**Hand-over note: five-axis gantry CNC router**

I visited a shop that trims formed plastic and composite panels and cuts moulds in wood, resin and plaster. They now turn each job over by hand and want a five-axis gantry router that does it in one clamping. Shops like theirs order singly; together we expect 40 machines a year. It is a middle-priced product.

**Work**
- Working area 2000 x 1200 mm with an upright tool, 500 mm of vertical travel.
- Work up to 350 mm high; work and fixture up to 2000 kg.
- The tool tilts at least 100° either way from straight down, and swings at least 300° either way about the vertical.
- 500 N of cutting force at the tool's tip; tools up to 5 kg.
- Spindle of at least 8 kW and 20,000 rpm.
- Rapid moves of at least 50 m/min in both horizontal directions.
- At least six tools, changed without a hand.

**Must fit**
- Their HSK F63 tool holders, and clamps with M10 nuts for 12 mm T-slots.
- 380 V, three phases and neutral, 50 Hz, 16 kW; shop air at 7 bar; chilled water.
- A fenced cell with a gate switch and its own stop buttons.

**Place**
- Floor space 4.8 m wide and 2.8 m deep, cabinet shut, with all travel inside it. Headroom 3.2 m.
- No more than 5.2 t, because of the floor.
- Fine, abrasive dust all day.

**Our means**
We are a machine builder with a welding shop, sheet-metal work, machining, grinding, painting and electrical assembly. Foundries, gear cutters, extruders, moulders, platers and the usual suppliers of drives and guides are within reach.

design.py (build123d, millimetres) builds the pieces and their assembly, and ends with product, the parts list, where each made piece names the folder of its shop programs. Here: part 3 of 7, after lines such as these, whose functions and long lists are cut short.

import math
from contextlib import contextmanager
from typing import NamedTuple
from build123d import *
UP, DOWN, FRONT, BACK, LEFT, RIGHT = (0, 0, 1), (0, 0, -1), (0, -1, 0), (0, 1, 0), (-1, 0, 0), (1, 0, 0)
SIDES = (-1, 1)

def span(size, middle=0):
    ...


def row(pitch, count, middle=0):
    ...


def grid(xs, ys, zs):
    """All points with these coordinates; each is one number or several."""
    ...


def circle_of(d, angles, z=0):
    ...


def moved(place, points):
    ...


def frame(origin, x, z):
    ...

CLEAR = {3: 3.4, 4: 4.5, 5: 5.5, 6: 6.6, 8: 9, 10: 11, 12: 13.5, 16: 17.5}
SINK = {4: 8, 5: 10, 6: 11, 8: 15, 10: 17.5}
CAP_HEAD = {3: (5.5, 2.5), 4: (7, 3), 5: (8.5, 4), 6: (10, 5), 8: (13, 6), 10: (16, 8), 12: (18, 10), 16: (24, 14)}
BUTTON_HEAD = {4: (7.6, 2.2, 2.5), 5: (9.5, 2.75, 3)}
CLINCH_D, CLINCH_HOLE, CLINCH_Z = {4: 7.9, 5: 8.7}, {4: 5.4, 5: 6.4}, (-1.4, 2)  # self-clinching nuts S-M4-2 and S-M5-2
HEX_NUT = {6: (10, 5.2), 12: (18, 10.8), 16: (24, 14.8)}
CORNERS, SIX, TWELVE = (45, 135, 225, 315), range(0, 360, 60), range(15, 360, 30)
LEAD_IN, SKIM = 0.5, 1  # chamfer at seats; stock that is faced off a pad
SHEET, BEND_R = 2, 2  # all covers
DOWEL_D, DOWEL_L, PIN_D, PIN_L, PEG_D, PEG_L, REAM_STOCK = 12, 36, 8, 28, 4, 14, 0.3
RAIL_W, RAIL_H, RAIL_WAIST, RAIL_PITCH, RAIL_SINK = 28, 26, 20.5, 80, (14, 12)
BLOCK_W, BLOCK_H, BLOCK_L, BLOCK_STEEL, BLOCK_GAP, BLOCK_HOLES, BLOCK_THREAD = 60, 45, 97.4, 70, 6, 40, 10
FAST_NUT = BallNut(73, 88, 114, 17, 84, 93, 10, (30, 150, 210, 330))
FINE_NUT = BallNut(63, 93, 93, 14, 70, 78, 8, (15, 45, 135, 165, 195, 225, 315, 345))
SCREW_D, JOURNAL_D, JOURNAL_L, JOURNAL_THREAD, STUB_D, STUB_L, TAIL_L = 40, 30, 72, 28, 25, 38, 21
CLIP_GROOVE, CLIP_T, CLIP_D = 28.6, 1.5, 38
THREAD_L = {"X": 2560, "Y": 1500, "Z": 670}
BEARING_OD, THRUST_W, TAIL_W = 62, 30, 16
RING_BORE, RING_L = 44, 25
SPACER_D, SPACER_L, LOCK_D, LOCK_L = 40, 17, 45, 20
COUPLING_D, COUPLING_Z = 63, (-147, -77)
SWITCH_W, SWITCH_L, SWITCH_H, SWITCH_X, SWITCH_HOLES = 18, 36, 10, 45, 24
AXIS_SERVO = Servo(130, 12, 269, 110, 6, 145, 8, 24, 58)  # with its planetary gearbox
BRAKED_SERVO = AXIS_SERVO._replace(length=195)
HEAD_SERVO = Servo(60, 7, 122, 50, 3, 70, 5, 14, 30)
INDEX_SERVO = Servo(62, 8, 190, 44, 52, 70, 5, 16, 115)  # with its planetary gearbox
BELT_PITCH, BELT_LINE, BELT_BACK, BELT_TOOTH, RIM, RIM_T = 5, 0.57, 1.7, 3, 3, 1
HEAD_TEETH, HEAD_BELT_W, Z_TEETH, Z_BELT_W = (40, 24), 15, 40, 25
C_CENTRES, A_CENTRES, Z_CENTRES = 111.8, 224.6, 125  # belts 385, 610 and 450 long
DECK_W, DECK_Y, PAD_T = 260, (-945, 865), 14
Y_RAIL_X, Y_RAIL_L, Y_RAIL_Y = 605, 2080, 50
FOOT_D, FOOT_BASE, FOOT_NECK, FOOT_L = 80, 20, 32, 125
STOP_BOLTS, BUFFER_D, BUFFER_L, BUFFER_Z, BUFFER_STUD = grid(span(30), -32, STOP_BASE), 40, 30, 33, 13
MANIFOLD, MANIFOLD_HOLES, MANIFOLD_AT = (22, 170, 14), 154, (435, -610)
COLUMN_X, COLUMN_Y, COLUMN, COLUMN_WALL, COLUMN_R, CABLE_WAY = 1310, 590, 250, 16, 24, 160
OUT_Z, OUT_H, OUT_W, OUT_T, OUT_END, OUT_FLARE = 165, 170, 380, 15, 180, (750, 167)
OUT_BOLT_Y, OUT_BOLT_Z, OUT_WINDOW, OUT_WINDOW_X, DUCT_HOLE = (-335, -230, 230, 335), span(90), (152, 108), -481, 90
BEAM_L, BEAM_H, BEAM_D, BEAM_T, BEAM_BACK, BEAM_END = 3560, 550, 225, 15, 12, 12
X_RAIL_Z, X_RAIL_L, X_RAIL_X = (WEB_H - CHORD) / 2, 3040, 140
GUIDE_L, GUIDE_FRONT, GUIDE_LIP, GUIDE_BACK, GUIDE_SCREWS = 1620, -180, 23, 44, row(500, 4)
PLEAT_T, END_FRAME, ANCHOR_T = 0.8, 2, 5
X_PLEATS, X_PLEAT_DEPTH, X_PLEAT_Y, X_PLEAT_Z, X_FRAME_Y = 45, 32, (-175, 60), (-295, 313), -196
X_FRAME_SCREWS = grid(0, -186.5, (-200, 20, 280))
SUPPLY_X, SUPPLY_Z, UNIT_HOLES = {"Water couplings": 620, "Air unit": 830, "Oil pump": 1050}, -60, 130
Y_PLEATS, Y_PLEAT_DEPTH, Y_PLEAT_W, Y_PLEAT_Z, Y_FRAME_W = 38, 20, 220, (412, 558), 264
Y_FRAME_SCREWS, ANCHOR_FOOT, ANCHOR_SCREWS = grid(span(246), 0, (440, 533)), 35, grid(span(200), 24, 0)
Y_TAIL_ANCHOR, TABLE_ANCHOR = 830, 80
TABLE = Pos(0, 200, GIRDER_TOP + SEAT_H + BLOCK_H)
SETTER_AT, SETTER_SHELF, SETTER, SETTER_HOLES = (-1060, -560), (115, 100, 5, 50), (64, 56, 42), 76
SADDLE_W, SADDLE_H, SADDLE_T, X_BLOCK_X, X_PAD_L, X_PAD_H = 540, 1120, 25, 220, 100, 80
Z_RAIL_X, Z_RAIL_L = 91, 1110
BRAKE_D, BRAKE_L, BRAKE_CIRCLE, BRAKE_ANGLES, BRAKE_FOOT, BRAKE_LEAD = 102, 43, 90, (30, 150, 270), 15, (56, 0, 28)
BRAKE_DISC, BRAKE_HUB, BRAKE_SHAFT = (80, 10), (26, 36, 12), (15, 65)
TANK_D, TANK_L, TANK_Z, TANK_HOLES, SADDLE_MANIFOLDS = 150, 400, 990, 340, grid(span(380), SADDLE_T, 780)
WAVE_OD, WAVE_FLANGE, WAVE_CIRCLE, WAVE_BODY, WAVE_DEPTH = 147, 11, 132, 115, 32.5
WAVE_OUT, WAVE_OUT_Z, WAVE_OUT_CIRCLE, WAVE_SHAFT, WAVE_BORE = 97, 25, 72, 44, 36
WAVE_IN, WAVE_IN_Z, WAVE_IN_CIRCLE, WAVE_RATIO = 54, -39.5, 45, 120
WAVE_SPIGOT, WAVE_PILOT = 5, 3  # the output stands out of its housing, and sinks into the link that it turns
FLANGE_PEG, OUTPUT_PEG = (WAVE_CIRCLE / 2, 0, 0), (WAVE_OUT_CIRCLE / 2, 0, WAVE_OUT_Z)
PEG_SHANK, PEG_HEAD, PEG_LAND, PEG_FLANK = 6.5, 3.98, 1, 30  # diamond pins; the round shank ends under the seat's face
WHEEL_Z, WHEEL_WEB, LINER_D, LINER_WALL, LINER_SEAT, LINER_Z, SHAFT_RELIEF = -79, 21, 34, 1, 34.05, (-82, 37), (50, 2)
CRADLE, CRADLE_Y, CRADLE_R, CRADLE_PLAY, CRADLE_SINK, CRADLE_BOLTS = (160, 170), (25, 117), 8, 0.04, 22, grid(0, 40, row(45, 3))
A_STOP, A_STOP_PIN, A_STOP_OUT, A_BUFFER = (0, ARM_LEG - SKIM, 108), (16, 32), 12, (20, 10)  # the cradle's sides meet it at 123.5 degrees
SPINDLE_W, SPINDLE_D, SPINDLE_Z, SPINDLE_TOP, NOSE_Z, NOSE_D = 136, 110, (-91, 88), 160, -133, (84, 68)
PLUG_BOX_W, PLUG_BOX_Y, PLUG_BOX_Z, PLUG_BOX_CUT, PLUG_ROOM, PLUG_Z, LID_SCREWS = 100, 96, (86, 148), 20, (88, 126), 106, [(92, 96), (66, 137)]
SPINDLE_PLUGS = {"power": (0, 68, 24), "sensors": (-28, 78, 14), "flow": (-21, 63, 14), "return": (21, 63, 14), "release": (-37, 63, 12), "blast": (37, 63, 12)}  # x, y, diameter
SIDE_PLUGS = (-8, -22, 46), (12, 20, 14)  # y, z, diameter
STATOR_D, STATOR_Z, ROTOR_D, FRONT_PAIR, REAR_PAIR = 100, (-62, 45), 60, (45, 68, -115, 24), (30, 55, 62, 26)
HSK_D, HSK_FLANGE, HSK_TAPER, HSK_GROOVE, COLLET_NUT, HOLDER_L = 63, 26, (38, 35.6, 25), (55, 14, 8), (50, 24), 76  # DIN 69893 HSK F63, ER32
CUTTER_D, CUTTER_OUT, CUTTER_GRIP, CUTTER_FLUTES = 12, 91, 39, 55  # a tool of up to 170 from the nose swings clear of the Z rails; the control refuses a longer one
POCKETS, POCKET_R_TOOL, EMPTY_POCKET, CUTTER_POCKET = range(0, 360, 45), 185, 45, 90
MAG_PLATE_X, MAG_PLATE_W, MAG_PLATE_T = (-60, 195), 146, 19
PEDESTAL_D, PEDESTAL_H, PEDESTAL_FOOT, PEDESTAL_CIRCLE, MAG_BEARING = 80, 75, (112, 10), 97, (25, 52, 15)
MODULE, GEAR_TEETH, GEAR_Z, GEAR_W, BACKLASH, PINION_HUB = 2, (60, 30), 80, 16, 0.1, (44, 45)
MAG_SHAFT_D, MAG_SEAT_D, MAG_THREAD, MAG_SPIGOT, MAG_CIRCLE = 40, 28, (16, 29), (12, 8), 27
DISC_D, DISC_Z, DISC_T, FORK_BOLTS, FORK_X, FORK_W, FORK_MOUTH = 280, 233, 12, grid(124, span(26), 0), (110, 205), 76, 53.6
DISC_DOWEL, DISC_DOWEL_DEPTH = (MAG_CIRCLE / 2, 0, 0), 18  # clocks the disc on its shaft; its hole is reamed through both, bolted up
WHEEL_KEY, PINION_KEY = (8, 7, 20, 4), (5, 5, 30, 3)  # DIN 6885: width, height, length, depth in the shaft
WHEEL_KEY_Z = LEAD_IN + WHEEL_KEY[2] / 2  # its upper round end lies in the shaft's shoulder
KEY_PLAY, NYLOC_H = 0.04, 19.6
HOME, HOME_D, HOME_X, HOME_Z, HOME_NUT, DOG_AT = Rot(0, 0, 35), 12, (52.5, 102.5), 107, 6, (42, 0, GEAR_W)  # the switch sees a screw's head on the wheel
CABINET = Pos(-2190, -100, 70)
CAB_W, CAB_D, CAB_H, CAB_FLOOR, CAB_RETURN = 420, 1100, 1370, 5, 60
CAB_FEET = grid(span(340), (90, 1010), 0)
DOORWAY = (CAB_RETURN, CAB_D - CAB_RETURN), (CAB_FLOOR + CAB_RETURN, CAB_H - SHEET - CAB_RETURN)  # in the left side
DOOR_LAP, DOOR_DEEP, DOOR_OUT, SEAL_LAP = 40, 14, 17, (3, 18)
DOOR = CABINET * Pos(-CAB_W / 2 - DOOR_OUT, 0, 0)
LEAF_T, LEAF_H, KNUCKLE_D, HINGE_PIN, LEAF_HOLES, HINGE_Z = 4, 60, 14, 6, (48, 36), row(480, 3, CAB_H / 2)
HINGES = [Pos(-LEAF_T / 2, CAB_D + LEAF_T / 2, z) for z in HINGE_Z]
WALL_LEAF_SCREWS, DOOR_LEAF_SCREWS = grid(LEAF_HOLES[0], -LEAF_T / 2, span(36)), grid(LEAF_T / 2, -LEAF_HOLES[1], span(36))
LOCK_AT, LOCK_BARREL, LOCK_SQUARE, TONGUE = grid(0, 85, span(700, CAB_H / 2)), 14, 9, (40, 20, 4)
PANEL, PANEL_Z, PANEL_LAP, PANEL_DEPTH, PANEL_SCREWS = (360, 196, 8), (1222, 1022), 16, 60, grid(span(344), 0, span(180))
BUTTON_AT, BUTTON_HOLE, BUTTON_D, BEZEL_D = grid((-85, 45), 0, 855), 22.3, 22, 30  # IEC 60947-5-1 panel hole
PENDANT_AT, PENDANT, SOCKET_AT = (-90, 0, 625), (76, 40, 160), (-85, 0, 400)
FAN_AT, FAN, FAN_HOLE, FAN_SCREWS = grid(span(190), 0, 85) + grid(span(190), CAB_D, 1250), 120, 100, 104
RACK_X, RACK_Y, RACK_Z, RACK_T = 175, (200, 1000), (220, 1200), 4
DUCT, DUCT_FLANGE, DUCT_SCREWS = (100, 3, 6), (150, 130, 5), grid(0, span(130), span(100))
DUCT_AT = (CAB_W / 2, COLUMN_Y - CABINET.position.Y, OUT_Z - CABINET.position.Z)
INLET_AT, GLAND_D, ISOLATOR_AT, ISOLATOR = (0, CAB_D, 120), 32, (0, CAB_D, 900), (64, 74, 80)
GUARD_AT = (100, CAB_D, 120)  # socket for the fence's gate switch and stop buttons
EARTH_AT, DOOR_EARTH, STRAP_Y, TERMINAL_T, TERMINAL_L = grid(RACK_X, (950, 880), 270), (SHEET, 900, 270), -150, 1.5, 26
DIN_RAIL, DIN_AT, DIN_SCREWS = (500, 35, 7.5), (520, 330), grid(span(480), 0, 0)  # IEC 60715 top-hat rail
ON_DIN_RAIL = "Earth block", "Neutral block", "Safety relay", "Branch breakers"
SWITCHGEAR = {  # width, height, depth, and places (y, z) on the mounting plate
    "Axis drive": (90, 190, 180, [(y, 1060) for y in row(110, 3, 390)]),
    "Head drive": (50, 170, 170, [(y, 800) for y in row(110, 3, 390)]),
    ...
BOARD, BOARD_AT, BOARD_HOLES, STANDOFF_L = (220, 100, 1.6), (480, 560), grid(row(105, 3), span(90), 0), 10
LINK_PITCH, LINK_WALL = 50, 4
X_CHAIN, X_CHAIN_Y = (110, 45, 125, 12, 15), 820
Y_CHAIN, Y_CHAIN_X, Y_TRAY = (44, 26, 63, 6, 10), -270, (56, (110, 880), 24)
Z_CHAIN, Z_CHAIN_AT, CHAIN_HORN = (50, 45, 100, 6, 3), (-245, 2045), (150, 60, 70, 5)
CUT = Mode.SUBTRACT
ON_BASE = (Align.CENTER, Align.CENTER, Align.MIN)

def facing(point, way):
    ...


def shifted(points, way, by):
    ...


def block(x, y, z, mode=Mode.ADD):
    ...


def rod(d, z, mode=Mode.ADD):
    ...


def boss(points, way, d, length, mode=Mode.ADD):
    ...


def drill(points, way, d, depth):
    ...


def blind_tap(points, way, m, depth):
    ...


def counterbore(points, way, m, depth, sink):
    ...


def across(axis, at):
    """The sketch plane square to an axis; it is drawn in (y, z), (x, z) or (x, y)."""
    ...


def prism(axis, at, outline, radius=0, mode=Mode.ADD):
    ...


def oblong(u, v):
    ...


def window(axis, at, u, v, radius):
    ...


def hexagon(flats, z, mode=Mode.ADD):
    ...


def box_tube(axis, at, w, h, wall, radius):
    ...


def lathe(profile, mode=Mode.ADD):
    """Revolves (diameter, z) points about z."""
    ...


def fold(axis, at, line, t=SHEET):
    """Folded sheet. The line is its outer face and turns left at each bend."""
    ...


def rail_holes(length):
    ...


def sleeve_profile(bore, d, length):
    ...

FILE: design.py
def carousel_shaft_profile():
    (m, thread), (pilot, rise), journal, hub, shoulder = MAG_THREAD, MAG_SPIGOT, MAG_BEARING[0], MAG_SEAT_D - 0.03, GEAR_Z + GEAR_W
    return [(0, -thread), (m - 3, -thread), (m, 1.5 - thread), (m, 1), (journal - 1, 1), (journal, 1.5), (journal, GEAR_Z + LEAD_IN), (hub, GEAR_Z + LEAD_IN), (hub, shoulder),
            (MAG_SHAFT_D, shoulder), (MAG_SHAFT_D, DISC_Z), (pilot - 0.05, DISC_Z), (pilot - 0.05, DISC_Z + rise - LEAD_IN), (pilot - 1, DISC_Z + rise), (0, DISC_Z + rise)]


def key_shape(key, d, z, mode=Mode.ADD):
    """A parallel key, or its open seat, on the +x side of a shaft of diameter d."""
    wide, high, long, deep = key
    with BuildSketch(Plane.YZ.offset(d / 2 - deep)) as shape:
        with Locations((0, z)):
            SlotOverall(long, wide, rotation=90)
    extrude(shape.sketch, d / 2 if mode == CUT else high, mode=mode)


def make_carousel_shaft():
    with BuildPart() as shaft:
        lathe(carousel_shaft_profile())
        key_shape(WHEEL_KEY, MAG_SEAT_D, GEAR_Z + WHEEL_KEY_Z, CUT)
        blind_tap(circle_of(MAG_CIRCLE, CORNERS, DISC_Z), DOWN, 6, 15)
        drill(shifted([DISC_DOWEL], UP, DISC_Z), DOWN, PIN_D, DISC_DOWEL_DEPTH)
        with Locations(Pos(0, 0, DISC_Z - DISC_DOWEL_DEPTH) * facing(DISC_DOWEL, DOWN)):
            Cone((PIN_D - REAM_STOCK) / 2, 0, 0.3 * (PIN_D - REAM_STOCK), align=ON_BASE, mode=CUT)  # the drill's point
    return shaft.part


GEAR_WASHER_PROFILE = sleeve_profile(MAG_BEARING[0] + 0.2, 33, GEAR_Z - PEDESTAL_H)
END_WASHER_PROFILE = sleeve_profile(MAG_THREAD[0] + 1, 33, 5)
SLEEVE_PROFILE = sleeve_profile(MAG_BEARING[0] + 0.2, 33, PEDESTAL_H - 2 * MAG_BEARING[2])


def make_carousel_sleeve():
    with BuildPart() as sleeve:
        lathe(SLEEVE_PROFILE)
    return sleeve.part


def make_gear_washer():
    with BuildPart() as ring:
        lathe(GEAR_WASHER_PROFILE)
    return ring.part


def make_end_washer():
    with BuildPart() as ring:
        lathe(END_WASHER_PROFILE)
    return ring.part


def tooth_gaps(teeth, z):
    """Cuts involute teeth of 20 degrees; a tooth points along +x."""
    pitch = MODULE * teeth / 2
    base, root, tip = pitch * math.cos(math.radians(20)), pitch - 1.25 * MODULE, pitch + 1.1 * MODULE

    def flank(r, side):
        roll = [math.tan(a) - a for a in (math.acos(min(base / r, 1)), math.radians(20))]
        angle = side * (math.pi / (2 * teeth) + BACKLASH / (2 * pitch) + roll[0] - roll[1])
        return r * math.cos(angle), r * math.sin(angle)

    radii = [max(base, root) + (tip - max(base, root)) * k / 5 for k in range(6)]
    with BuildSketch(mode=Mode.PRIVATE) as gap:
        with BuildLine():
            for s in SIDES:
                Spline(*[flank(r, s) for r in radii])
                if base > root:
                    Line(flank(root, s), flank(base, s))
            Line(flank(root, -1), flank(root, 1))
            Line(flank(tip, -1), flank(tip, 1))
        make_face()
    with BuildSketch(Plane.XY.offset(z[0])) as gaps:
        with PolarLocations(0, teeth, start_angle=180 / teeth):
            add(gap.sketch)
    extrude(gaps.sketch, z[1] - z[0], dir=UP, mode=CUT)


def keyway_reach(key, d):
    return d / 2 - key[3] + key[1] + 0.3


WHEEL_PROFILE = oblong((MAG_SEAT_D, MODULE * (GEAR_TEETH[0] + 2)), (0, GEAR_W))
PINION_PROFILE = [(INDEX_SERVO.shaft, -PINION_HUB[1]), (PINION_HUB[0], -PINION_HUB[1]), (PINION_HUB[0], 0), *oblong((INDEX_SERVO.shaft, MODULE * (GEAR_TEETH[1] + 2)), (0, GEAR_W))[1:]]
PINION_KEY_Z = -15


def make_carousel_wheel():
    with BuildPart() as gear:
        lathe(WHEEL_PROFILE)
        tooth_gaps(GEAR_TEETH[0], (0, GEAR_W))
        block((0, keyway_reach(WHEEL_KEY, MAG_SEAT_D)), span(WHEEL_KEY[0] + KEY_PLAY), (0, GEAR_W), CUT)
        drill(moved(HOME, [DOG_AT]), DOWN, 12, GEAR_W)
    return gear.part


def make_carousel_pinion():
    with BuildPart() as gear:
        lathe(PINION_PROFILE)
        tooth_gaps(GEAR_TEETH[1], (0, GEAR_W))
        block((0, keyway_reach(PINION_KEY, INDEX_SERVO.shaft)), span(PINION_KEY[0] + KEY_PLAY), (-PINION_HUB[1], GEAR_W), CUT)
        drill([(0, 0, PINION_KEY_Z)], BACK, 6, PINION_HUB[0])
    return gear.part


def fork_bolts(z):
    return [p for a in POCKETS for p in moved(Rot(0, 0, a) * Pos(0, 0, z), FORK_BOLTS)]


def make_carousel_disc():
    with BuildPart() as disc:
        rod(DISC_D, (0, DISC_T))
        rod(MAG_SPIGOT[0], (0, DISC_T), CUT)
        drill(circle_of(MAG_CIRCLE, CORNERS), UP, CLEAR[6], DISC_T)
        drill([DISC_DOWEL], UP, PIN_D, DISC_T)
        drill(fork_bolts(0), UP, 6, DISC_T)
    return disc.part


# ======== Cabinet
def wall_screws(y):
    """The M4 screws of the front or the rear wall."""
    fans = [p for x, at, z in FAN_AT if at == y for p in grid(span(FAN_SCREWS, x), y, span(FAN_SCREWS, z))]
    return fans if y else fans + [p for z in PANEL_Z for p in shifted(PANEL_SCREWS, UP, z)] + moved(Pos(PENDANT_AT), grid(0, 0, span(PENDANT[2] + 20)))


WALL_HINGE_HOLES = [p for at in HINGES for p in moved(CABINET.inverse() * DOOR * at, WALL_LEAF_SCREWS)]
DOOR_HINGE_HOLES = [p for at in HINGES for p in moved(at, DOOR_LEAF_SCREWS)]


def make_cabinet_shell():
    half, low, top = CAB_W / 2, CAB_FLOOR, CAB_H - SHEET
    with BuildPart() as shell:
        fold("z", (low, top), [(-half, CAB_RETURN), (-half, 0), (half, 0), (half, CAB_D), (-half, CAB_D), (-half, CAB_D - CAB_RETURN)])
        for z in PANEL_Z:
            window("y", (0, SHEET), span(PANEL[0] - 2 * PANEL_LAP + 2), span(PANEL[1] - 2 * PANEL_LAP + 2, z), 2)
        drill([*BUTTON_AT, SOCKET_AT], BACK, BUTTON_HOLE, SHEET)
        drill([ISOLATOR_AT, GUARD_AT], FRONT, BUTTON_HOLE, SHEET)
        for y, way in ((0, BACK), (CAB_D, FRONT)):
            drill([at for at in FAN_AT if at[1] == y], way, FAN_HOLE, SHEET)
            drill(wall_screws(y), way, CLINCH_HOLE[4], SHEET)
        drill(shifted([DUCT_AT], FRONT, STRAP_Y), LEFT, CLEAR[6], SHEET)
        drill(WALL_HINGE_HOLES, FRONT, CLINCH_HOLE[5], SHEET)
        drill([DUCT_AT], LEFT, DUCT_HOLE, SHEET)
        drill(moved(Pos(DUCT_AT), DUCT_SCREWS), LEFT, CLINCH_HOLE[5], SHEET)
        drill([INLET_AT], FRONT, GLAND_D + 0.5, SHEET)
    return shell.part


def make_cabinet_floor():
    with BuildPart() as plate:
        prism("z", (0, CAB_FLOOR), oblong(span(CAB_W), (0, CAB_D)), BEND_R + SHEET)
        drill(CAB_FEET, UP, CLEAR[16], CAB_FLOOR)
    return plate.part


def make_cabinet_roof():
    with BuildPart() as plate:
        prism("z", (-SHEET, 0), oblong(span(CAB_W), (0, CAB_D)), BEND_R + SHEET)
    return plate.part


def make_door_sill():
    """One under the doorway and one over it, for the seal to bear on."""
    with BuildPart() as strip:
        block((0, SHEET), DOORWAY[0], (0, CAB_RETURN))
    return strip.part


def round_doorway(lap):
    return [(a - lap, b + lap) for a, b in DOORWAY]


def make_cabinet_door():
    notch = BEND_R + 2 * SHEET
    with BuildPart() as tray:
        block((0, DOOR_DEEP), *round_doorway(DOOR_LAP))
        fillet(tray.edges().group_by(Axis.X)[0], BEND_R + SHEET)
        block((SHEET, DOOR_DEEP), *round_doorway(DOOR_LAP - SHEET), CUT)
        fillet(tray.faces().filter_by(Axis.X).sort_by(Axis.X)[1].edges(), BEND_R)
        with Locations(*grid(0, *round_doorway(DOOR_LAP))):
            Box(2 * DOOR_DEEP, 2 * notch, 2 * notch, mode=CUT)
        drill(DOOR_HINGE_HOLES, RIGHT, CLINCH_HOLE[5], SHEET)
        drill(LOCK_AT, RIGHT, BUTTON_HOLE, SHEET)
        drill([DOOR_EARTH], LEFT, CLEAR[6], SHEET)
    return tray.part


def on_rack(y, z):
    return frame((RACK_X, y, z), FRONT, LEFT)


def foot_holes(name):
    wide, high, *_ = SWITCHGEAR[name]
    return [] if name in ON_DIN_RAIL else grid(span(wide - 20) if wide > 70 else 0, span(high + 16), 0)


def switchgear_screws():
    return [p for name, (*_, places) in SWITCHGEAR.items() for at in places for p in moved(on_rack(*at), foot_holes(name))]


def make_mounting_plate():
    wall = CAB_W / 2 - SHEET
    with BuildPart() as plate:
        fold("z", RACK_Z, [(wall, RACK_Y[1]), (RACK_X, RACK_Y[1]), (RACK_X, RACK_Y[0]), (wall, RACK_Y[0])], RACK_T)
        drill(switchgear_screws() + moved(on_rack(*DIN_AT), DIN_SCREWS), RIGHT, 4, RACK_T)
        drill(moved(on_rack(*BOARD_AT), BOARD_HOLES), RIGHT, 3, RACK_T)
        drill(EARTH_AT, RIGHT, CLEAR[6], RACK_T)
    return plate.part


DUCT_X = (CABINET.position.X + CAB_W / 2, -COLUMN_X - OUT_END)


def make_cable_duct():
    size, wall, radius = DUCT
    with BuildPart() as tube:
        box_tube("x", span(DUCT_X[1] - DUCT_X[0] - 2 * DUCT_FLANGE[2]), size, size, wall, radius)
    return tube.part


def make_duct_flange():
    wide, high, thick = DUCT_FLANGE
    with BuildPart() as plate:
        prism("x", (0, thick), oblong(span(wide), span(high)), 5)
        drill([(0, 0, 0)], RIGHT, DUCT_HOLE, thick)
        drill(DUCT_SCREWS, RIGHT, CLEAR[6], thick)
    return plate.part


def make_relay_board():
    with BuildPart() as board:
        Box(*BOARD, align=ON_BASE)
        drill(BOARD_HOLES, UP, 3.2, BOARD[2])
    return board.part


# ======== Bought parts: fasteners
def shank(m, length):
    tip = min(0.6, 0.12 * m)
    lathe([(0, -length), (m - 2 * tip, -length), (m, tip - length), (m, 0), (0, 0)])


def make_cap_screw(m, length):
    head, key = CAP_HEAD[m]
    with BuildPart() as screw:
        shank(m, length)
        lathe([(0, 0), (head, 0), (head, 0.9 * m), (head - 0.18 * m, m), (0, m)])
        hexagon(key, (0.45 * m, m), CUT)
    return screw.part


def make_button_screw(m, length):
    head, high, key = BUTTON_HEAD[m]
    with BuildPart() as screw:
        shank(m, length)
        lathe([(0, 0), (head, 0), (head, 0.25 * high), (0.45 * head, high), (0, high)])
        hexagon(key, (0.4 * high, high), CUT)
    return screw.part


def make_nut(m):
    flats, high = HEX_NUT[m]
    with BuildPart() as nut:
        hexagon(flats, (0, high))
        rod(m, (0, high), CUT)
    return nut.part


def make_nyloc_nut():
    with BuildPart() as nut:
        add(make_nut(16))
        lathe(oblong((16, 21), (0, NYLOC_H)))
    return nut.part


def make_clinch_nut(m):
    with BuildPart() as nut:
        rod(CLINCH_D[m], (0, CLINCH_Z[1]))
        rod(CLINCH_HOLE[m] + 0.04, CLINCH_Z)  # the sheet flows into its knurl and undercut
        rod(m, CLINCH_Z, CUT)
    return nut.part


def make_dowel(d, length):
    with BuildPart() as pin:
        rod(d + 0.012, (0, length))  # m6, set with retaining compound
        chamfer(pin.edges().filter_by(GeomType.CIRCLE), d / 10)
    return pin.part


def make_head_dowel():
    """A diamond pin. It is set with its two lands (on y) square to the reducer's radius: they clock the reducer, and the pilot alone centres it."""
    slope, head = math.tan(math.radians(PEG_FLANK)), (PEG_SHANK, PEG_L)
    waist = (PEG_LAND + slope * math.sqrt(PEG_HEAD ** 2 - PEG_LAND ** 2)) / 2
    with BuildPart() as pin:
        rod(PEG_HEAD, head)
        chamfer(pin.edges().sort_by(Axis.Z)[-1], PEG_D / 10)
        prism("z", head, [(waist, 0), (0, waist / slope), (-waist, 0), (0, -waist / slope)], mode=Mode.INTERSECT)
        add(make_dowel(PEG_D, PEG_SHANK))
    return pin.part


def make_set_screw():
    with BuildPart() as screw:
        shank(6, 12)
        hexagon(3, (-3.9, 0), CUT)
    return screw.part


def ring(bore, d, z):
    with BuildPart() as part:
        rod(d, z)
        rod(bore, z, CUT)
    return part.part


def make_wheel_key():
    with BuildPart() as key:
        key_shape(WHEEL_KEY, MAG_SEAT_D, WHEEL_KEY_Z)
    return key.part


def make_pinion_key():
    with BuildPart() as key:
        key_shape(PINION_KEY, INDEX_SERVO.shaft, PINION_KEY_Z)
    return key.part


def make_levelling_foot():
    with BuildPart() as foot:
        lathe([(0, 0), (FOOT_D, 0), (FOOT_D, 7), (34, FOOT_BASE), (16, FOOT_BASE), (16, FOOT_L - 1), (14, FOOT_L), (0, FOOT_L)])
        hexagon(HEX_NUT[16][0], (FOOT_BASE, FOOT_NECK))
    return foot.part


def make_buffer():
    with BuildPart() as buffer:
        rod(BUFFER_D, (0, BUFFER_L))
        fillet(buffer.edges().sort_by(Axis.Z)[-1], 5)
        shank(8, BUFFER_STUD)
    return buffer.part


def make_a_buffer():
    return ring(A_STOP_PIN[0], A_BUFFER[0], (0, A_BUFFER[1]))


# ======== Bought parts: the door's fittings
def hinge_leaf(way, reach, screws, knuckles):
    """A leaf that runs that way from the pin, which stands on z."""
    with BuildPart() as leaf:
        with Locations(Plane((0, 0, 0), x_dir=way, z_dir=UP)):
            block((KNUCKLE_D / 2 + 1, reach + 8), span(LEAF_T), span(LEAF_H))
            for z in knuckles:
                block((0, KNUCKLE_D), span(LEAF_T), z)
                rod(KNUCKLE_D, z)
        drill(*screws, CLEAR[5], LEAF_T)
    return leaf.part


def make_hinge_wall_leaf():
    half = hinge_leaf(RIGHT, LEAF_HOLES[0], (WALL_LEAF_SCREWS, BACK), [(s * LEAF_H / 4, s * LEAF_H / 2) for s in SIDES])
    with BuildPart() as leaf:
        add(half)
        rod(HINGE_PIN, span(LEAF_H))
    return leaf.part


def make_hinge_door_leaf():
    half = hinge_leaf(FRONT, LEAF_HOLES[1], (DOOR_LEAF_SCREWS, LEFT), [span(LEAF_H / 2 - 0.2)])
    with BuildPart() as leaf:
        add(half)
        rod(HINGE_PIN + 0.1, span(LEAF_H), CUT)
    return leaf.part


def make_door_seal():
    """A hollow section, drawn solid and as the shut door squeezes it"""
    high = (SHEET, DOOR_OUT + 0.3)
    with BuildPart() as seal:
        prism("x", high, oblong(*round_doorway(SEAL_LAP[1])), SEAL_LAP[1])
        window("x", high, *round_doorway(SEAL_LAP[0]), SEAL_LAP[0])
    return seal.part


TONGUE_Z = (-DOOR_OUT - SHEET - TONGUE[2], -DOOR_OUT - SHEET)


def make_door_lock():
    with BuildPart() as body:
        lathe([(LOCK_BARREL + 0.1, -DOOR_OUT), (BUTTON_D, -DOOR_OUT), (BUTTON_D, 0), (BEZEL_D, 0), (BEZEL_D - 4, 5), (LOCK_BARREL + 4.1, 5), (LOCK_BARREL + 4.1, 0), (LOCK_BARREL + 0.1, 0)])
    return body.part


def make_lock_barrel():
    with BuildPart() as barrel:
        rod(LOCK_BARREL + 4, (0.1, 5))
        rod(LOCK_BARREL, (TONGUE_Z[1], 5))
        block(span(LOCK_SQUARE), span(LOCK_SQUARE), (TONGUE_Z[0] + 0.5, 0))
        rod(6, (TONGUE_Z[0], TONGUE_Z[0] + 15), CUT)
        block(span(12), span(3), (1, 5), CUT)  # for the cabinet key
    return barrel.part


def make_lock_tongue():
    reach, wide, _ = TONGUE
    with BuildPart() as tongue:
        prism("z", TONGUE_Z, oblong((-wide / 2, reach), span(wide)), 6)
        block(span(LOCK_SQUARE), span(LOCK_SQUARE), TONGUE_Z, CUT)
    return tongue.part


# ======== Bought parts: guides and screws
def rail_section(play=0):
    w, n, h = RAIL_W / 2 + play, RAIL_WAIST / 2 + play, RAIL_H
    half = [(w, 0), (w, h * 0.45), (n, h * 0.58), (n, h * 0.68), (w, h * 0.8), (w, h * 0.95 + play), (w - h * 0.05, h + play)]
    return half + [(-y, z) for y, z in half[::-1]]


def rail(length):
    holes = grid(rail_holes(length), 0, RAIL_H)
    with BuildPart() as bar:
        prism("x", span(length), rail_section())
        drill(holes, DOWN, CLEAR[8], RAIL_H)
        drill(holes, DOWN, *RAIL_SINK)
    return bar.part


def make_x_rail():
    return rail(X_RAIL_L)

def make_y_rail():
    return rail(Y_RAIL_L)


def make_z_rail():
    return rail(Z_RAIL_L)


def make_guide_block():
    with BuildPart() as carriage:
        block(span(BLOCK_STEEL), span(BLOCK_W), (BLOCK_GAP, BLOCK_H))
        block(span(BLOCK_L), span(BLOCK_W - 2), (BLOCK_GAP, BLOCK_H - 2))  # end caps with wipers
        prism("x", span(BLOCK_L), rail_section(0.15), mode=CUT)
        drill(grid(span(BLOCK_HOLES), span(BLOCK_HOLES), BLOCK_H), DOWN, 8, BLOCK_THREAD)
    return carriage.part


def ball_screw(length, both_fixed=False):
    end, groove, tip = -JOURNAL_L - STUB_L, (length + TAIL_W, length + TAIL_W + CLIP_T + 0.1), length + (JOURNAL_L if both_fixed else TAIL_L)
    clip = [] if both_fixed else [(JOURNAL_D, groove[0]), (CLIP_GROOVE, groove[0]), (CLIP_GROOVE, groove[1]), (JOURNAL_D, groove[1])]
    with BuildPart() as screw:
        lathe([(0, end), (STUB_D - 1, end), (STUB_D, end + LEAD_IN), (STUB_D, -JOURNAL_L), (JOURNAL_D, -JOURNAL_L), (JOURNAL_D, 0), (SCREW_D, 0), (SCREW_D, length),
               (JOURNAL_D, length), *clip, (JOURNAL_D, tip - LEAD_IN), (JOURNAL_D - 1, tip), (0, tip)])
    return screw.part


def make_x_screw():
    return ball_screw(THREAD_L["X"], both_fixed=True)  # with a loose end it would whip below its 1200 rpm


def make_y_screw():
    return ball_screw(THREAD_L["Y"])


def make_z_screw():
    with BuildPart() as screw:
        add(ball_screw(THREAD_L["Z"]))
        rod(BRAKE_SHAFT[0], (-JOURNAL_L - STUB_L - BRAKE_SHAFT[1], -JOURNAL_L))  # for its brake
    return screw.part


def ball_nut(size):
    """The flange's seat lies on z = 0."""
    with BuildPart() as nut:
        rod(size.flange, (-size.thick, 0))
        block(span(size.flange), span(size.flats), (-size.thick, 0), Mode.INTERSECT)
        rod(size.body - 0.04, (0, size.length - size.thick))
        rod(SCREW_D, (-size.thick, size.length), CUT)
        drill(circle_of(size.circle, size.angles), DOWN, CLEAR[size.screw], size.thick)
    return nut.part


def make_x_nut():
    return ball_nut(FAST_NUT)


def make_y_nut():
    return ball_nut(FAST_NUT)


def make_z_nut():
    return ball_nut(FINE_NUT)


def bearing_ring(bore, od, z, rows, inner):
    """Each row of balls is drawn as a ridge on the inner ring"""
    play, wide = 0 if inner else 0.05, (z[1] - z[0]) / rows
    land, ridge = (bore + share * (od - bore) + 2 * play for share in (0.4, 0.7))
    track = [(d, at + s * (wide / 4 + play)) for at in row(wide, rows, sum(z) / 2) for d, s in ((land, -1), (ridge, -1), (ridge, 1), (land, 1))]
    with BuildPart() as race:
        lathe([(bore if inner else od, z[0]), (land, z[0]), *track, (land, z[1]), (bore if inner else od, z[1])])
    return race.part


def make_thrust_bearing_inner():
    return bearing_ring(JOURNAL_D, BEARING_OD, (-THRUST_W, 0), 2, True)


def make_thrust_bearing_outer():
    return bearing_ring(JOURNAL_D, BEARING_OD, (-THRUST_W, 0), 2, False)


def make_tail_bearing_inner():
    return bearing_ring(JOURNAL_D, BEARING_OD, (0, TAIL_W), 1, True)


def make_tail_bearing_outer():
    return bearing_ring(JOURNAL_D, BEARING_OD, (0, TAIL_W), 1, False)


def make_carousel_bearing_inner():
    return bearing_ring(*MAG_BEARING[:2], (0, MAG_BEARING[2]), 1, True)


def make_carousel_bearing_outer():
    return bearing_ring(*MAG_BEARING[:2], (0, MAG_BEARING[2]), 1, False)


def make_circlip():
    with BuildPart() as clip:
        add(ring(CLIP_GROOVE, CLIP_D, (0, CLIP_T)))
        block((0, CLIP_D), span(4), (0, CLIP_T), CUT)
    return clip.part


def make_lock_nut():
    with BuildPart() as nut:
        add(ring(JOURNAL_D, LOCK_D, (0, LOCK_L)))
        with PolarLocations(LOCK_D / 2, 4):
            Box(4, 5, LOCK_L, align=ON_BASE, mode=CUT)
    return nut.part


def make_brake_magnet():
    room, deep = BRAKE_DISC
    with BuildPart() as magnet:
        rod(BRAKE_D, (0, BRAKE_L))
        boss(shifted([BRAKE_LEAD], LEFT, 8), RIGHT, 10, 8)
        rod(room + 2, (0, deep), CUT)
        rod(BRAKE_HUB[0] + 4, (0, BRAKE_L), CUT)
        counterbore(circle_of(BRAKE_CIRCLE, BRAKE_ANGLES, BRAKE_L), DOWN, 5, BRAKE_L, BRAKE_L - BRAKE_FOOT)
    return magnet.part


def make_brake_hub():
    """The friction disc and its hub, with the clamp collar above the magnet."""
    (disc, deep), (neck, collar, high) = BRAKE_DISC, BRAKE_HUB
    with BuildPart() as hub:
        rod(disc, (0.2, deep - 0.2))
        rod(neck, (0.2, BRAKE_L + 2))
        rod(collar, (BRAKE_L + 1, BRAKE_L + 1 + high))
        rod(BRAKE_SHAFT[0], (0, BRAKE_L + 1 + high), CUT)
    return hub.part


def make_buffer_ring():
    return ring(RING_BORE, BEARING_OD - 0.2, (0, RING_L))


def make_coupling():
    middle = sum(COUPLING_Z) / 2
    with BuildPart() as coupling:
        rod(COUPLING_D, COUPLING_Z)
        lathe(oblong((COUPLING_D - 8, COUPLING_D), span(8, middle)), CUT)  # the disc pack
        rod(STUB_D, (middle, COUPLING_Z[1]), CUT)
        rod(AXIS_SERVO.shaft, (COUPLING_Z[0], middle), CUT)
        for s, end in zip(SIDES, COUPLING_Z):  # slit hubs with their clamping screws
            block(span(2), (0, COUPLING_D), (end, middle + s * 8), CUT)
            drill([(COUPLING_D / 2, 21, end - s * 13)], LEFT, SINK[6], 18)
    return coupling.part


# ======== Bought parts: motors, belts and reducers
def servo_case(size):
    body, back = 0.94 * size.square, -0.72 * size.length
    with BuildPart() as case:
        prism("z", (back, -size.flange), oblong(span(body), span(body)), 0.1 * body)
        drill(circle_of(size.circle + 3 * size.screw, CORNERS, -size.flange), DOWN, 5.2 * size.screw, size.length)  # room for the screws
        rod(0.8 * size.square, (-size.length, back))  # brake and encoder
        fillet(case.edges().sort_by(Axis.Z)[0], 0.2 * size.square)
        prism("z", (-size.flange, 0), oblong(span(size.square), span(size.square)), 0.06 * size.square)
        rod(size.spigot - 0.04, (0, size.spigot_h))
        boss([(0, 0, plug_of(size)[2])], RIGHT, 0.24 * size.square, plug_of(size)[0])  # keyed socket
        drill(circle_of(size.circle, CORNERS), DOWN, CLEAR[size.screw], size.flange)
        rod(size.shaft + 0.1, (back, size.spigot_h), CUT)
        rod(size.square / 2 + 1, (back + 10 - 0.1, -size.flange - 10 + 0.1), CUT)
    return case.part


def plug_of(size):
    return 0.62 * size.square, 0, -0.55 * size.length


def servo_rotor(size):
    back = -0.72 * size.length
    with BuildPart() as rotor:
        rod(size.shaft, (back + 1, size.shaft_l))
        chamfer(rotor.edges().sort_by(Axis.Z)[-1], LEAD_IN)
        rod(size.square / 2, (back + 10, -size.flange - 10))
    return rotor.part


def make_axis_motor():
    return servo_case(AXIS_SERVO)


def make_axis_rotor():
    return servo_rotor(AXIS_SERVO)


def make_z_motor():
    return servo_case(BRAKED_SERVO)


def make_z_rotor():
    return servo_rotor(BRAKED_SERVO)


def make_head_motor():
    return servo_case(HEAD_SERVO)


def make_head_rotor():
    return servo_rotor(HEAD_SERVO)


def make_carousel_motor():
    return servo_case(INDEX_SERVO)


def make_carousel_rotor():
    with BuildPart() as rotor:
        add(servo_rotor(INDEX_SERVO))
        key_shape(PINION_KEY, INDEX_SERVO.shaft, MAG_PLATE_T + GEAR_Z + PINION_KEY_Z, CUT)
    return rotor.part


def tip_d(teeth):
    return teeth * BELT_PITCH / math.pi - 2 * BELT_LINE


def pulley(teeth, belt, bore):
    """Flanged, from z = 0 up."""
    wide = belt + 1 + 2 * RIM_T
    with BuildPart() as wheel:
        rod(tip_d(teeth), (0, wide))
        drill(circle_of(tip_d(teeth) - 1, [360 * k / teeth for k in range(teeth)]), UP, BELT_TOOTH + 0.2, wide)
        for z in (0, wide - RIM_T):
            rod(tip_d(teeth) + RIM, (z, z + RIM_T))
        rod(bore, (0, wide), CUT)
    return wheel.part


def make_z_screw_pulley():
    return pulley(Z_TEETH, Z_BELT_W, STUB_D)


def make_z_motor_pulley():
    return pulley(Z_TEETH, Z_BELT_W, BRAKED_SERVO.shaft)


def make_head_motor_pulley():
    return pulley(HEAD_TEETH[1], HEAD_BELT_W, HEAD_SERVO.shaft)


def make_reducer_pulley():
    face = WAVE_IN_Z - WHEEL_Z
    with BuildPart() as wheel:
        add(pulley(HEAD_TEETH[0], HEAD_BELT_W, WAVE_BORE))
        rod(WAVE_IN + 8, (HEAD_BELT_W + 2, face + 3))
        rod(WAVE_IN + 0.04, (face, face + 3), CUT)
        rod(WAVE_IN, (0, face - WHEEL_WEB), CUT)
        rod(WAVE_BORE, (0, face), CUT)
        drill(circle_of(WAVE_IN_CIRCLE, SIX), UP, CLEAR[4], face)
    return wheel.part


def belt(teeth, centres, wide):
    """Round two pulleys, at the origin and on +x. Teeth are drawn on the free runs only"""
    near, far = (tip_d(n) / 2 + 0.02 for n in teeth)
    lean = math.degrees(math.asin((near - far) / centres))
    with BuildPart() as loop:
        with BuildSketch(Plane.XY.offset(RIM_T + 0.5)):
            for grow, mode in ((BELT_BACK, Mode.ADD), (0, CUT)):
                a, b = (circle_of(2 * (r + grow), (90 - lean, lean - 90)) for r in (near, far))
                b = shifted(b, RIGHT, centres)
                with BuildLine():
                    ThreePointArc(a[0], (-near - grow, 0), a[1])
                    Line(a[1], b[1])
                    ThreePointArc(b[1], (centres + far + grow, 0), b[0])
                    Line(b[0], a[0])
                make_face(mode=mode)
            run = row(BELT_PITCH, int(centres / BELT_PITCH) - 5, centres / 2)
            with Locations(*[p for s in SIDES for p in moved(Rot(0, 0, -s * lean), grid(run, s * (near - 0.4), 0))]):
                Circle(BELT_TOOTH / 2)
        extrude(amount=wide, dir=UP)
    return loop.part


def make_z_belt():
    return belt((Z_TEETH, Z_TEETH), Z_CENTRES, Z_BELT_W)


def make_c_belt():
    return belt(HEAD_TEETH, C_CENTRES, HEAD_BELT_W)


def make_a_belt():
    return belt(HEAD_TEETH, A_CENTRES, HEAD_BELT_W)


def make_reducer_housing():
    with BuildPart() as case:
        rod(WAVE_BODY - 0.04, (-WAVE_DEPTH, WAVE_OUT_Z - WAVE_SPIGOT))
        chamfer(case.edges().filter_by(GeomType.CIRCLE), 0.8)
        rod(WAVE_OD, (0, WAVE_FLANGE))
        drill(circle_of(WAVE_CIRCLE, TWELVE), UP, CLEAR[5], WAVE_FLANGE)
        drill([FLANGE_PEG], UP, PEG_D + 0.03, WAVE_FLANGE)
        rod(WAVE_OUT + 0.2, (2, WAVE_OUT_Z), CUT)
        rod(WAVE_SHAFT + 0.2, (-WAVE_DEPTH, 2), CUT)
    return case.part


def make_reducer_output():
    with BuildPart() as disc:
        add(ring(WAVE_SHAFT + 0.9, WAVE_OUT - 0.03, (2.1, WAVE_OUT_Z)))
        drill(circle_of(WAVE_OUT_CIRCLE, TWELVE, WAVE_OUT_Z), DOWN, 5, 9)
        drill([OUTPUT_PEG], DOWN, PEG_D + 0.03, PEG_L / 2 + 1)
    return disc.part


def make_reducer_input():
    with BuildPart() as shaft:
        rod(WAVE_SHAFT, (WAVE_IN_Z, WAVE_OUT_Z + 1))
        rod(WAVE_IN, (WAVE_IN_Z, -WAVE_DEPTH - 0.2))
        rod(WAVE_BORE, (WAVE_IN_Z, WAVE_OUT_Z + 1), CUT)
        drill(circle_of(WAVE_IN_CIRCLE, SIX, WAVE_IN_Z), UP, 4, 5.5)
    return shaft.part


# ======== Bought parts: spindle and tools
def spindle_outline(inset=0):
    w, d, cut = SPINDLE_W / 2 - inset, SPINDLE_D / 2 - inset, 8
    return [(cut - w, -d), (w - cut, -d), (w, cut - d), (w, d), (-w, d), (-w, cut - d)]


def make_spindle_housing():
    with BuildPart() as body:
        prism("z", SPINDLE_Z, spindle_outline())
        rod(STATOR_D, (SPINDLE_Z[0], REAR_PAIR[2]), CUT)
        rod(REAR_PAIR[1], SPINDLE_Z, CUT)
        drill(grid(span(SPINDLE_W - 24), (-38, 22), SPINDLE_Z[1]), DOWN, 8, SPINDLE_Z[1] - STATOR_Z[0])  # water ways
        for s in SIDES:
            drill(shifted(CRADLE_BOLTS, RIGHT, s * SPINDLE_W / 2), (-s, 0, 0), 8, 16)
            for y, z, d in SIDE_PLUGS:
                drill([(s * SPINDLE_W / 2, y, z)], (-s, 0, 0), d, 2)
    return body.part


def make_spindle_cap():
    low = SPINDLE_Z[1]
    with BuildPart() as cap:
        prism("z", (low, low + 3), spindle_outline(2))
        prism("z", (low + 3, SPINDLE_TOP), spindle_outline())
        rod(80, (low, SPINDLE_TOP - 12), CUT)  # the release cylinder
        for at, way in (((-25, -SPINDLE_D / 2, low + 32), BACK), ((SPINDLE_W / 2, -25, low + 32), LEFT)):
            drill([at], way, 22, 6)  # sunk plugs
    return cap.part


def plug_box_outline():
    low, top = PLUG_BOX_Z
    return [(SPINDLE_D / 2, low), (PLUG_BOX_Y, low), (PLUG_BOX_Y, top - PLUG_BOX_CUT), (PLUG_BOX_Y - PLUG_BOX_CUT, top), (SPINDLE_D / 2, top)]


def lid_screws(x):
    return [(x, y, z) for y, z in LID_SCREWS]


def make_spindle_plug_box():
    """On the cap's back, open below and at both ends: keyed plugs for power and sensors, and self-closing couplings for water and air."""
    with BuildPart() as box:
        prism("x", span(PLUG_BOX_W), plug_box_outline())
        block(span(PLUG_BOX_W), (SPINDLE_D / 2, PLUG_ROOM[0]), (PLUG_BOX_Z[0], PLUG_ROOM[1]), CUT)
        for x, y, d in SPINDLE_PLUGS.values():
            boss([(x, y, PLUG_Z)], UP, d, PLUG_ROOM[1] - PLUG_Z)
        for s in SIDES:
            drill(lid_screws(s * PLUG_BOX_W / 2), (-s, 0, 0), 4, 9)
    return box.part


def make_spindle_lid():
    with BuildPart() as lid:
        prism("x", span(SHEET), plug_box_outline())
        drill(lid_screws(SHEET / 2), LEFT, CLEAR[4], SHEET)
    return lid.part


def make_spindle_piston():
    with BuildPart() as piston:
        rod(80, (SPINDLE_TOP - 28, SPINDLE_TOP - 12))
        rod(24, (SPINDLE_TOP - 42, SPINDLE_TOP - 28))
    return piston.part


def make_spindle_nose():
    (bore, od, z, _), top = FRONT_PAIR, SPINDLE_Z[0]
    with BuildPart() as nose:
        lathe([(bore + 12, NOSE_Z + 2), (NOSE_D[1], NOSE_Z + 2), (NOSE_D[0], z + 8), (NOSE_D[0], top - 5), (STATOR_D + 6, top - 5), (STATOR_D + 6, top), (od, top), (od, z), (bore + 12, z)])
    return nose.part


def make_spindle_stator():
    return ring(ROTOR_D + 1, STATOR_D, STATOR_Z)


def make_spindle_front_bearings():
    bore, od, z, wide = FRONT_PAIR
    return ring(bore + 0.1, od, (z, z + wide))


def make_spindle_rear_bearings():
    bore, od, z, wide = REAR_PAIR
    return ring(bore + 0.1, od, (z, z + wide))


def make_spindle_shaft():
    (front, _, low, wide), (rear, _, high, _), (mouth, tip, deep) = FRONT_PAIR, REAR_PAIR, HSK_TAPER
    with BuildPart() as shaft:
        lathe([(mouth, NOSE_Z), (front + 11, NOSE_Z), (front + 11, low - 0.1), (front, low - 0.1), (front, low + wide + 0.1), (ROTOR_D - 8, low + wide + 0.1), (ROTOR_D - 8, STATOR_Z[0]),
               (ROTOR_D, STATOR_Z[0]), (ROTOR_D, STATOR_Z[1]), (rear, STATOR_Z[1]), (rear, SPINDLE_Z[1] + 12), (22, SPINDLE_Z[1] + 12), (22, NOSE_Z + deep + 1), (tip - 0.1, NOSE_Z + deep + 1)])
    return shaft.part


def make_spindle_drawbar():
    with BuildPart() as bar:
        rod(12, (NOSE_Z + 8, SPINDLE_TOP - 44))
        rod(22, STATOR_Z)  # the stack of disc springs
        rod(26, (NOSE_Z + 8, NOSE_Z + HSK_TAPER[2]))  # the gripper
    return bar.part


def make_tool_holder():
    (mouth, tip, deep), (groove, at, wide), (nut, long) = HSK_TAPER, HSK_GROOVE, COLLET_NUT
    with BuildPart() as holder:
        lathe([(0, 4), (26, 4), (26, deep), (tip, deep), (mouth, 0), (HSK_D, 0), (HSK_D, -at), (groove, -at), (groove, -at - wide), (HSK_D, -at - wide), (HSK_D, -HSK_FLANGE),
               (40, -HSK_FLANGE), (40, long - HOLDER_L), (nut, long - HOLDER_L), (nut, 4 - HOLDER_L), (nut - 8, -HOLDER_L), (CUTTER_D, -HOLDER_L), (CUTTER_D, CUTTER_GRIP - HOLDER_L), (0, CUTTER_GRIP - HOLDER_L)])
        with Locations((0, 0, -HOLDER_L)):
            with PolarLocations(nut / 2, 6):
                Box(5, 6, long / 2, align=ON_BASE, mode=CUT)
    return holder.part


def make_cutter():
    with BuildPart() as cutter:
        rod(CUTTER_D, (-CUTTER_OUT, CUTTER_GRIP))
        for s in SIDES:
            block((s * 1.5, s * CUTTER_D), (0, s * CUTTER_D), (-CUTTER_OUT, CUTTER_FLUTES - CUTTER_OUT), CUT)
    return cutter.part


def make_tool_fork():
    thick = HSK_GROOVE[2]
    with BuildPart() as fork:
        prism("z", (0, thick), [(FORK_X[0], -24), (DISC_D / 2, -24), (DISC_D / 2 + 22, -FORK_W / 2), (FORK_X[1], -FORK_W / 2),
                                (FORK_X[1], FORK_W / 2), (DISC_D / 2 + 22, FORK_W / 2), (DISC_D / 2, 24), (FORK_X[0], 24)], 3)
        drill([(POCKET_R_TOOL, 0, 0)], UP, HSK_GROOVE[0] + 0.1, thick)
        lead = [(POCKET_R_TOOL, FORK_MOUTH / 2), (FORK_X[1] - 9, FORK_MOUTH / 2), (FORK_X[1], FORK_MOUTH / 2 + 4)]
        prism("z", (0, thick), [(x, -y) for x, y in lead] + lead[::-1], mode=CUT)
        block((DISC_D / 2 - 4, POCKET_R_TOOL), span(26), (0, thick), CUT)  # lets the jaws spring
        drill(FORK_BOLTS, UP, CLEAR[6], thick)
    return fork.part


# ======== Bought parts: bellows and chains
def pleats(axis, length, count, section):
    """Cloth that runs between a crest and a trough; section(trough, inset) is its line at a crest (0) or a trough (1), moved in by the inset."""
    rims = []
    for k, at in enumerate(row((length - 2 * END_FRAME) / (2 * count), 2 * count + 1)):
        line = section(k % 2, 0) + section(k % 2, PLEAT_T)[::-1]
        rims.append(Wire.make_polygon([across(axis, [at]).from_local_coords(p) for p in line]))
    add(Solid.make_loft(rims, ruled=True))


X_BELLOWS_L = BEAM_L / 2 + BEAM_END - SADDLE_W / 2


def make_x_bellows():
    (front, back), (low, top), deep = X_PLEAT_Y, X_PLEAT_Z, X_PLEAT_DEPTH

    def section(trough, inset):
        d = trough * (deep - PLEAT_T) + inset
        return [(front + d, low), (front + d, top - d), (back, top - d)]

    with BuildPart() as bellows:
        pleats("x", X_BELLOWS_L, X_PLEATS, section)
        for s in SIDES:
            ends = (s * X_BELLOWS_L / 2, s * (X_BELLOWS_L / 2 - END_FRAME))
            prism("x", ends, [(front, low), (front, low + GUIDE_LIP + 7), (X_FRAME_Y, low + GUIDE_LIP + 7), (X_FRAME_Y, top), (back, top), *section(1, PLEAT_T)[::-1]])
            drill(shifted(X_FRAME_SCREWS, RIGHT, ends[0]), (-s, 0, 0), CLEAR[5], END_FRAME)
    return bellows.part


def y_bellows(length):
    low, top = Y_PLEAT_Z

    def section(trough, inset):
        d = trough * Y_PLEAT_DEPTH + inset
        return [(d - Y_PLEAT_W / 2, low), (d - Y_PLEAT_W / 2, top - d), (Y_PLEAT_W / 2 - d, top - d), (Y_PLEAT_W / 2 - d, low)]

    with BuildPart() as bellows:
        pleats("y", length, Y_PLEATS, section)
        for s in SIDES:
            ends = (s * length / 2, s * (length / 2 - END_FRAME))
            prism("y", ends, [(-Y_FRAME_W / 2, low), (-Y_FRAME_W / 2, top), (Y_FRAME_W / 2, top), (Y_FRAME_W / 2, low), *section(1, PLEAT_T)[::-1]])
            drill(shifted(Y_FRAME_SCREWS, BACK, ends[0]), (0, -s, 0), CLEAR[5], END_FRAME)
    return bellows.part


Y_BELLOWS = {"front": (DECK_Y[0], TABLE.position.Y - TABLE_ANCHOR), "rear": (TABLE.position.Y + TABLE_ANCHOR, Y_TAIL_ANCHOR)}


def make_y_front_bellows():
    return y_bellows(Y_BELLOWS["front"][1] - Y_BELLOWS["front"][0])


def make_y_rear_bellows():
    return y_bellows(Y_BELLOWS["rear"][1] - Y_BELLOWS["rear"][0])


def energy_chain(wide, high, radius, first, second):
    """Its end link is screwed to the face z = 0; it runs along -x under it, and turns back."""
    centre, outer, inner = (-first * LINK_PITCH, -high / 2 - radius), radius + high / 2, radius - high / 2
    turn = round(math.pi * radius / LINK_PITCH)
    links = [Pos(-(k + 0.5) * LINK_PITCH, 0, -high / 2) for k in range(1, first)]
    links += [Pos(centre[0], 0, centre[1]) * Rot(0, -180 * (k + 0.5) / turn, 0) * Pos(0, 0, radius) for k in range(turn)]
    links += [Pos(centre[0] + (k + 0.5) * LINK_PITCH, 0, centre[1] - radius) for k in range(second - 1)]
    with BuildPart() as chain:
        for y in (-wide / 2, wide / 2 - LINK_WALL):  # the side bands
            boss([(centre[0], y, centre[1])], BACK, 2 * outer, LINK_WALL)
            drill([(centre[0], y, centre[1])], BACK, 2 * inner, LINK_WALL)
            block((centre[0], centre[0] + outer), (y, y + LINK_WALL), (0, -2 * outer), CUT)
            block((centre[0], 0), (y, y + LINK_WALL), (-high, 0))
            block((centre[0], centre[0] + second * LINK_PITCH), (y, y + LINK_WALL), (-2 * outer, high - 2 * outer))
        with Locations(*[at * Pos(0, 0, s * (high / 2 - LINK_WALL)) for at in links for s in SIDES]):  # the cross bars
            Box(LINK_PITCH / 2, wide - LINK_WALL, LINK_WALL - 1)
        for x, z in ((-LINK_PITCH / 2, 0), ((second - first - 0.5) * LINK_PITCH, LINK_WALL - 2 * outer)):  # the end links
            block(span(LINK_PITCH, x), span(wide), (z - LINK_WALL, z))
            drill(grid(x, span(wide / 2), z), DOWN, CLEAR[5], LINK_WALL)
    return chain.part


def make_x_energy_chain():
    return energy_chain(*X_CHAIN)


def make_y_energy_chain():
    return energy_chain(*Y_CHAIN)


def make_z_energy_chain():
    return energy_chain(*Z_CHAIN)


# ======== Bought parts: sensors, air and oil; each but the home switch stands on z = 0
def make_limit_switch():
    with BuildPart() as switch:
        prism("z", (0, SWITCH_H), oblong(span(SWITCH_W), span(SWITCH_L)), 2)
        counterbore(grid(0, span(SWITCH_HOLES), SWITCH_H), DOWN, 4, SWITCH_H, 4)
    return switch.part


def make_home_switch():
    with BuildPart() as switch:
        rod(HOME_D, HOME_X)
    return switch.part


def make_switch_nut():
    with BuildPart() as nut:
        hexagon(HEX_NUT[HOME_D][0], (0, HOME_NUT))
        rod(HOME_D, (0, HOME_NUT), CUT)
    return nut.part


def make_tool_setter():
    with BuildPart() as setter:
        prism("z", (0, 5), oblong(span(SETTER[0]), span(SETTER_HOLES + 16)), 4)
        prism("z", (0, SETTER[2]), oblong(span(SETTER[0]), span(SETTER[1])), 4)
        boss([(18, 10, SETTER[2])], UP, 10, 40)  # plunger
        boss([(18, 10, SETTER[2] + 40)], UP, 18, 5)
        boss([(-20, -12, SETTER[2])], UP, 7, 52)  # air nozzle; its hose is left out
        drill(grid(0, span(SETTER_HOLES), 0), UP, CLEAR[5], 5)
    return setter.part


def make_oil_manifold():
    with BuildPart() as bar:
        Box(*MANIFOLD, align=ON_BASE)
        boss(grid(-MANIFOLD[0] / 2, row(20, 7), MANIFOLD[2] / 2), LEFT, 9, 10)  # metering units
        drill(grid(0, span(MANIFOLD_HOLES), 0), UP, CLEAR[5], MANIFOLD[2])
    return bar.part


def unit_bracket(holes):
    block(span(holes + 20), span(40), (0, 3))
    drill(grid(span(holes), 0, 0), UP, CLEAR[5], 3)


def make_oil_pump():
    with BuildPart() as pump:
        unit_bracket(UNIT_HOLES)
        prism("y", (-150, 10), oblong(span(108), (3, 125)), 12)
        prism("y", (10, 80), oblong(span(100), (3, 110)), 6)
    return pump.part


def make_air_unit():
    with BuildPart() as unit:
        unit_bracket(UNIT_HOLES)
        block(span(106), span(44), (3, 58))
        boss(grid(span(54), -22, 31), FRONT, 42, 95)  # filter and mist bowls
        boss([(-27, 22, 31)], BACK, 36, 50)
        boss([(-27, 0, 58)], UP, 40, 20)
        boss([(27, 0, 58)], UP, 30, 24)  # knob of the shut-off and exhaust valve, for a padlock
    return unit.part


def make_water_couplings():
    with BuildPart() as unit:
        unit_bracket(UNIT_HOLES)
        block(span(80), span(30), (3, 40))
        boss(grid(span(40), -15, 22), FRONT, 20, 40)  # to and from the shop's chiller
        boss([(40, 0, 26)], RIGHT, 24, 18)  # flow switch
    return unit.part


def make_air_tank():
    with BuildPart() as tank:
        boss([(-TANK_L * 0.35, 0, TANK_D / 2 + 8)], RIGHT, TANK_D, TANK_L * 0.7)
        fillet(tank.edges().filter_by(GeomType.CIRCLE), TANK_D / 3)
        unit_bracket(TANK_HOLES)
        block(span(TANK_D), span(40), (0, 14))
        boss([(-65, 0, TANK_D / 2 + 8)], BACK, 18, TANK_D / 2 + 30)  # safety valve
        boss([(-65, 0, TANK_D / 2 + 8)], FRONT, 22, TANK_D / 2 + 50)  # cock that drains the tank and vents the cylinders; reached from under the hood
        boss([(-65, -TANK_D / 2 - 32, TANK_D / 2 + 8)], UP, 10, 60)  # its lever
    return tank.part
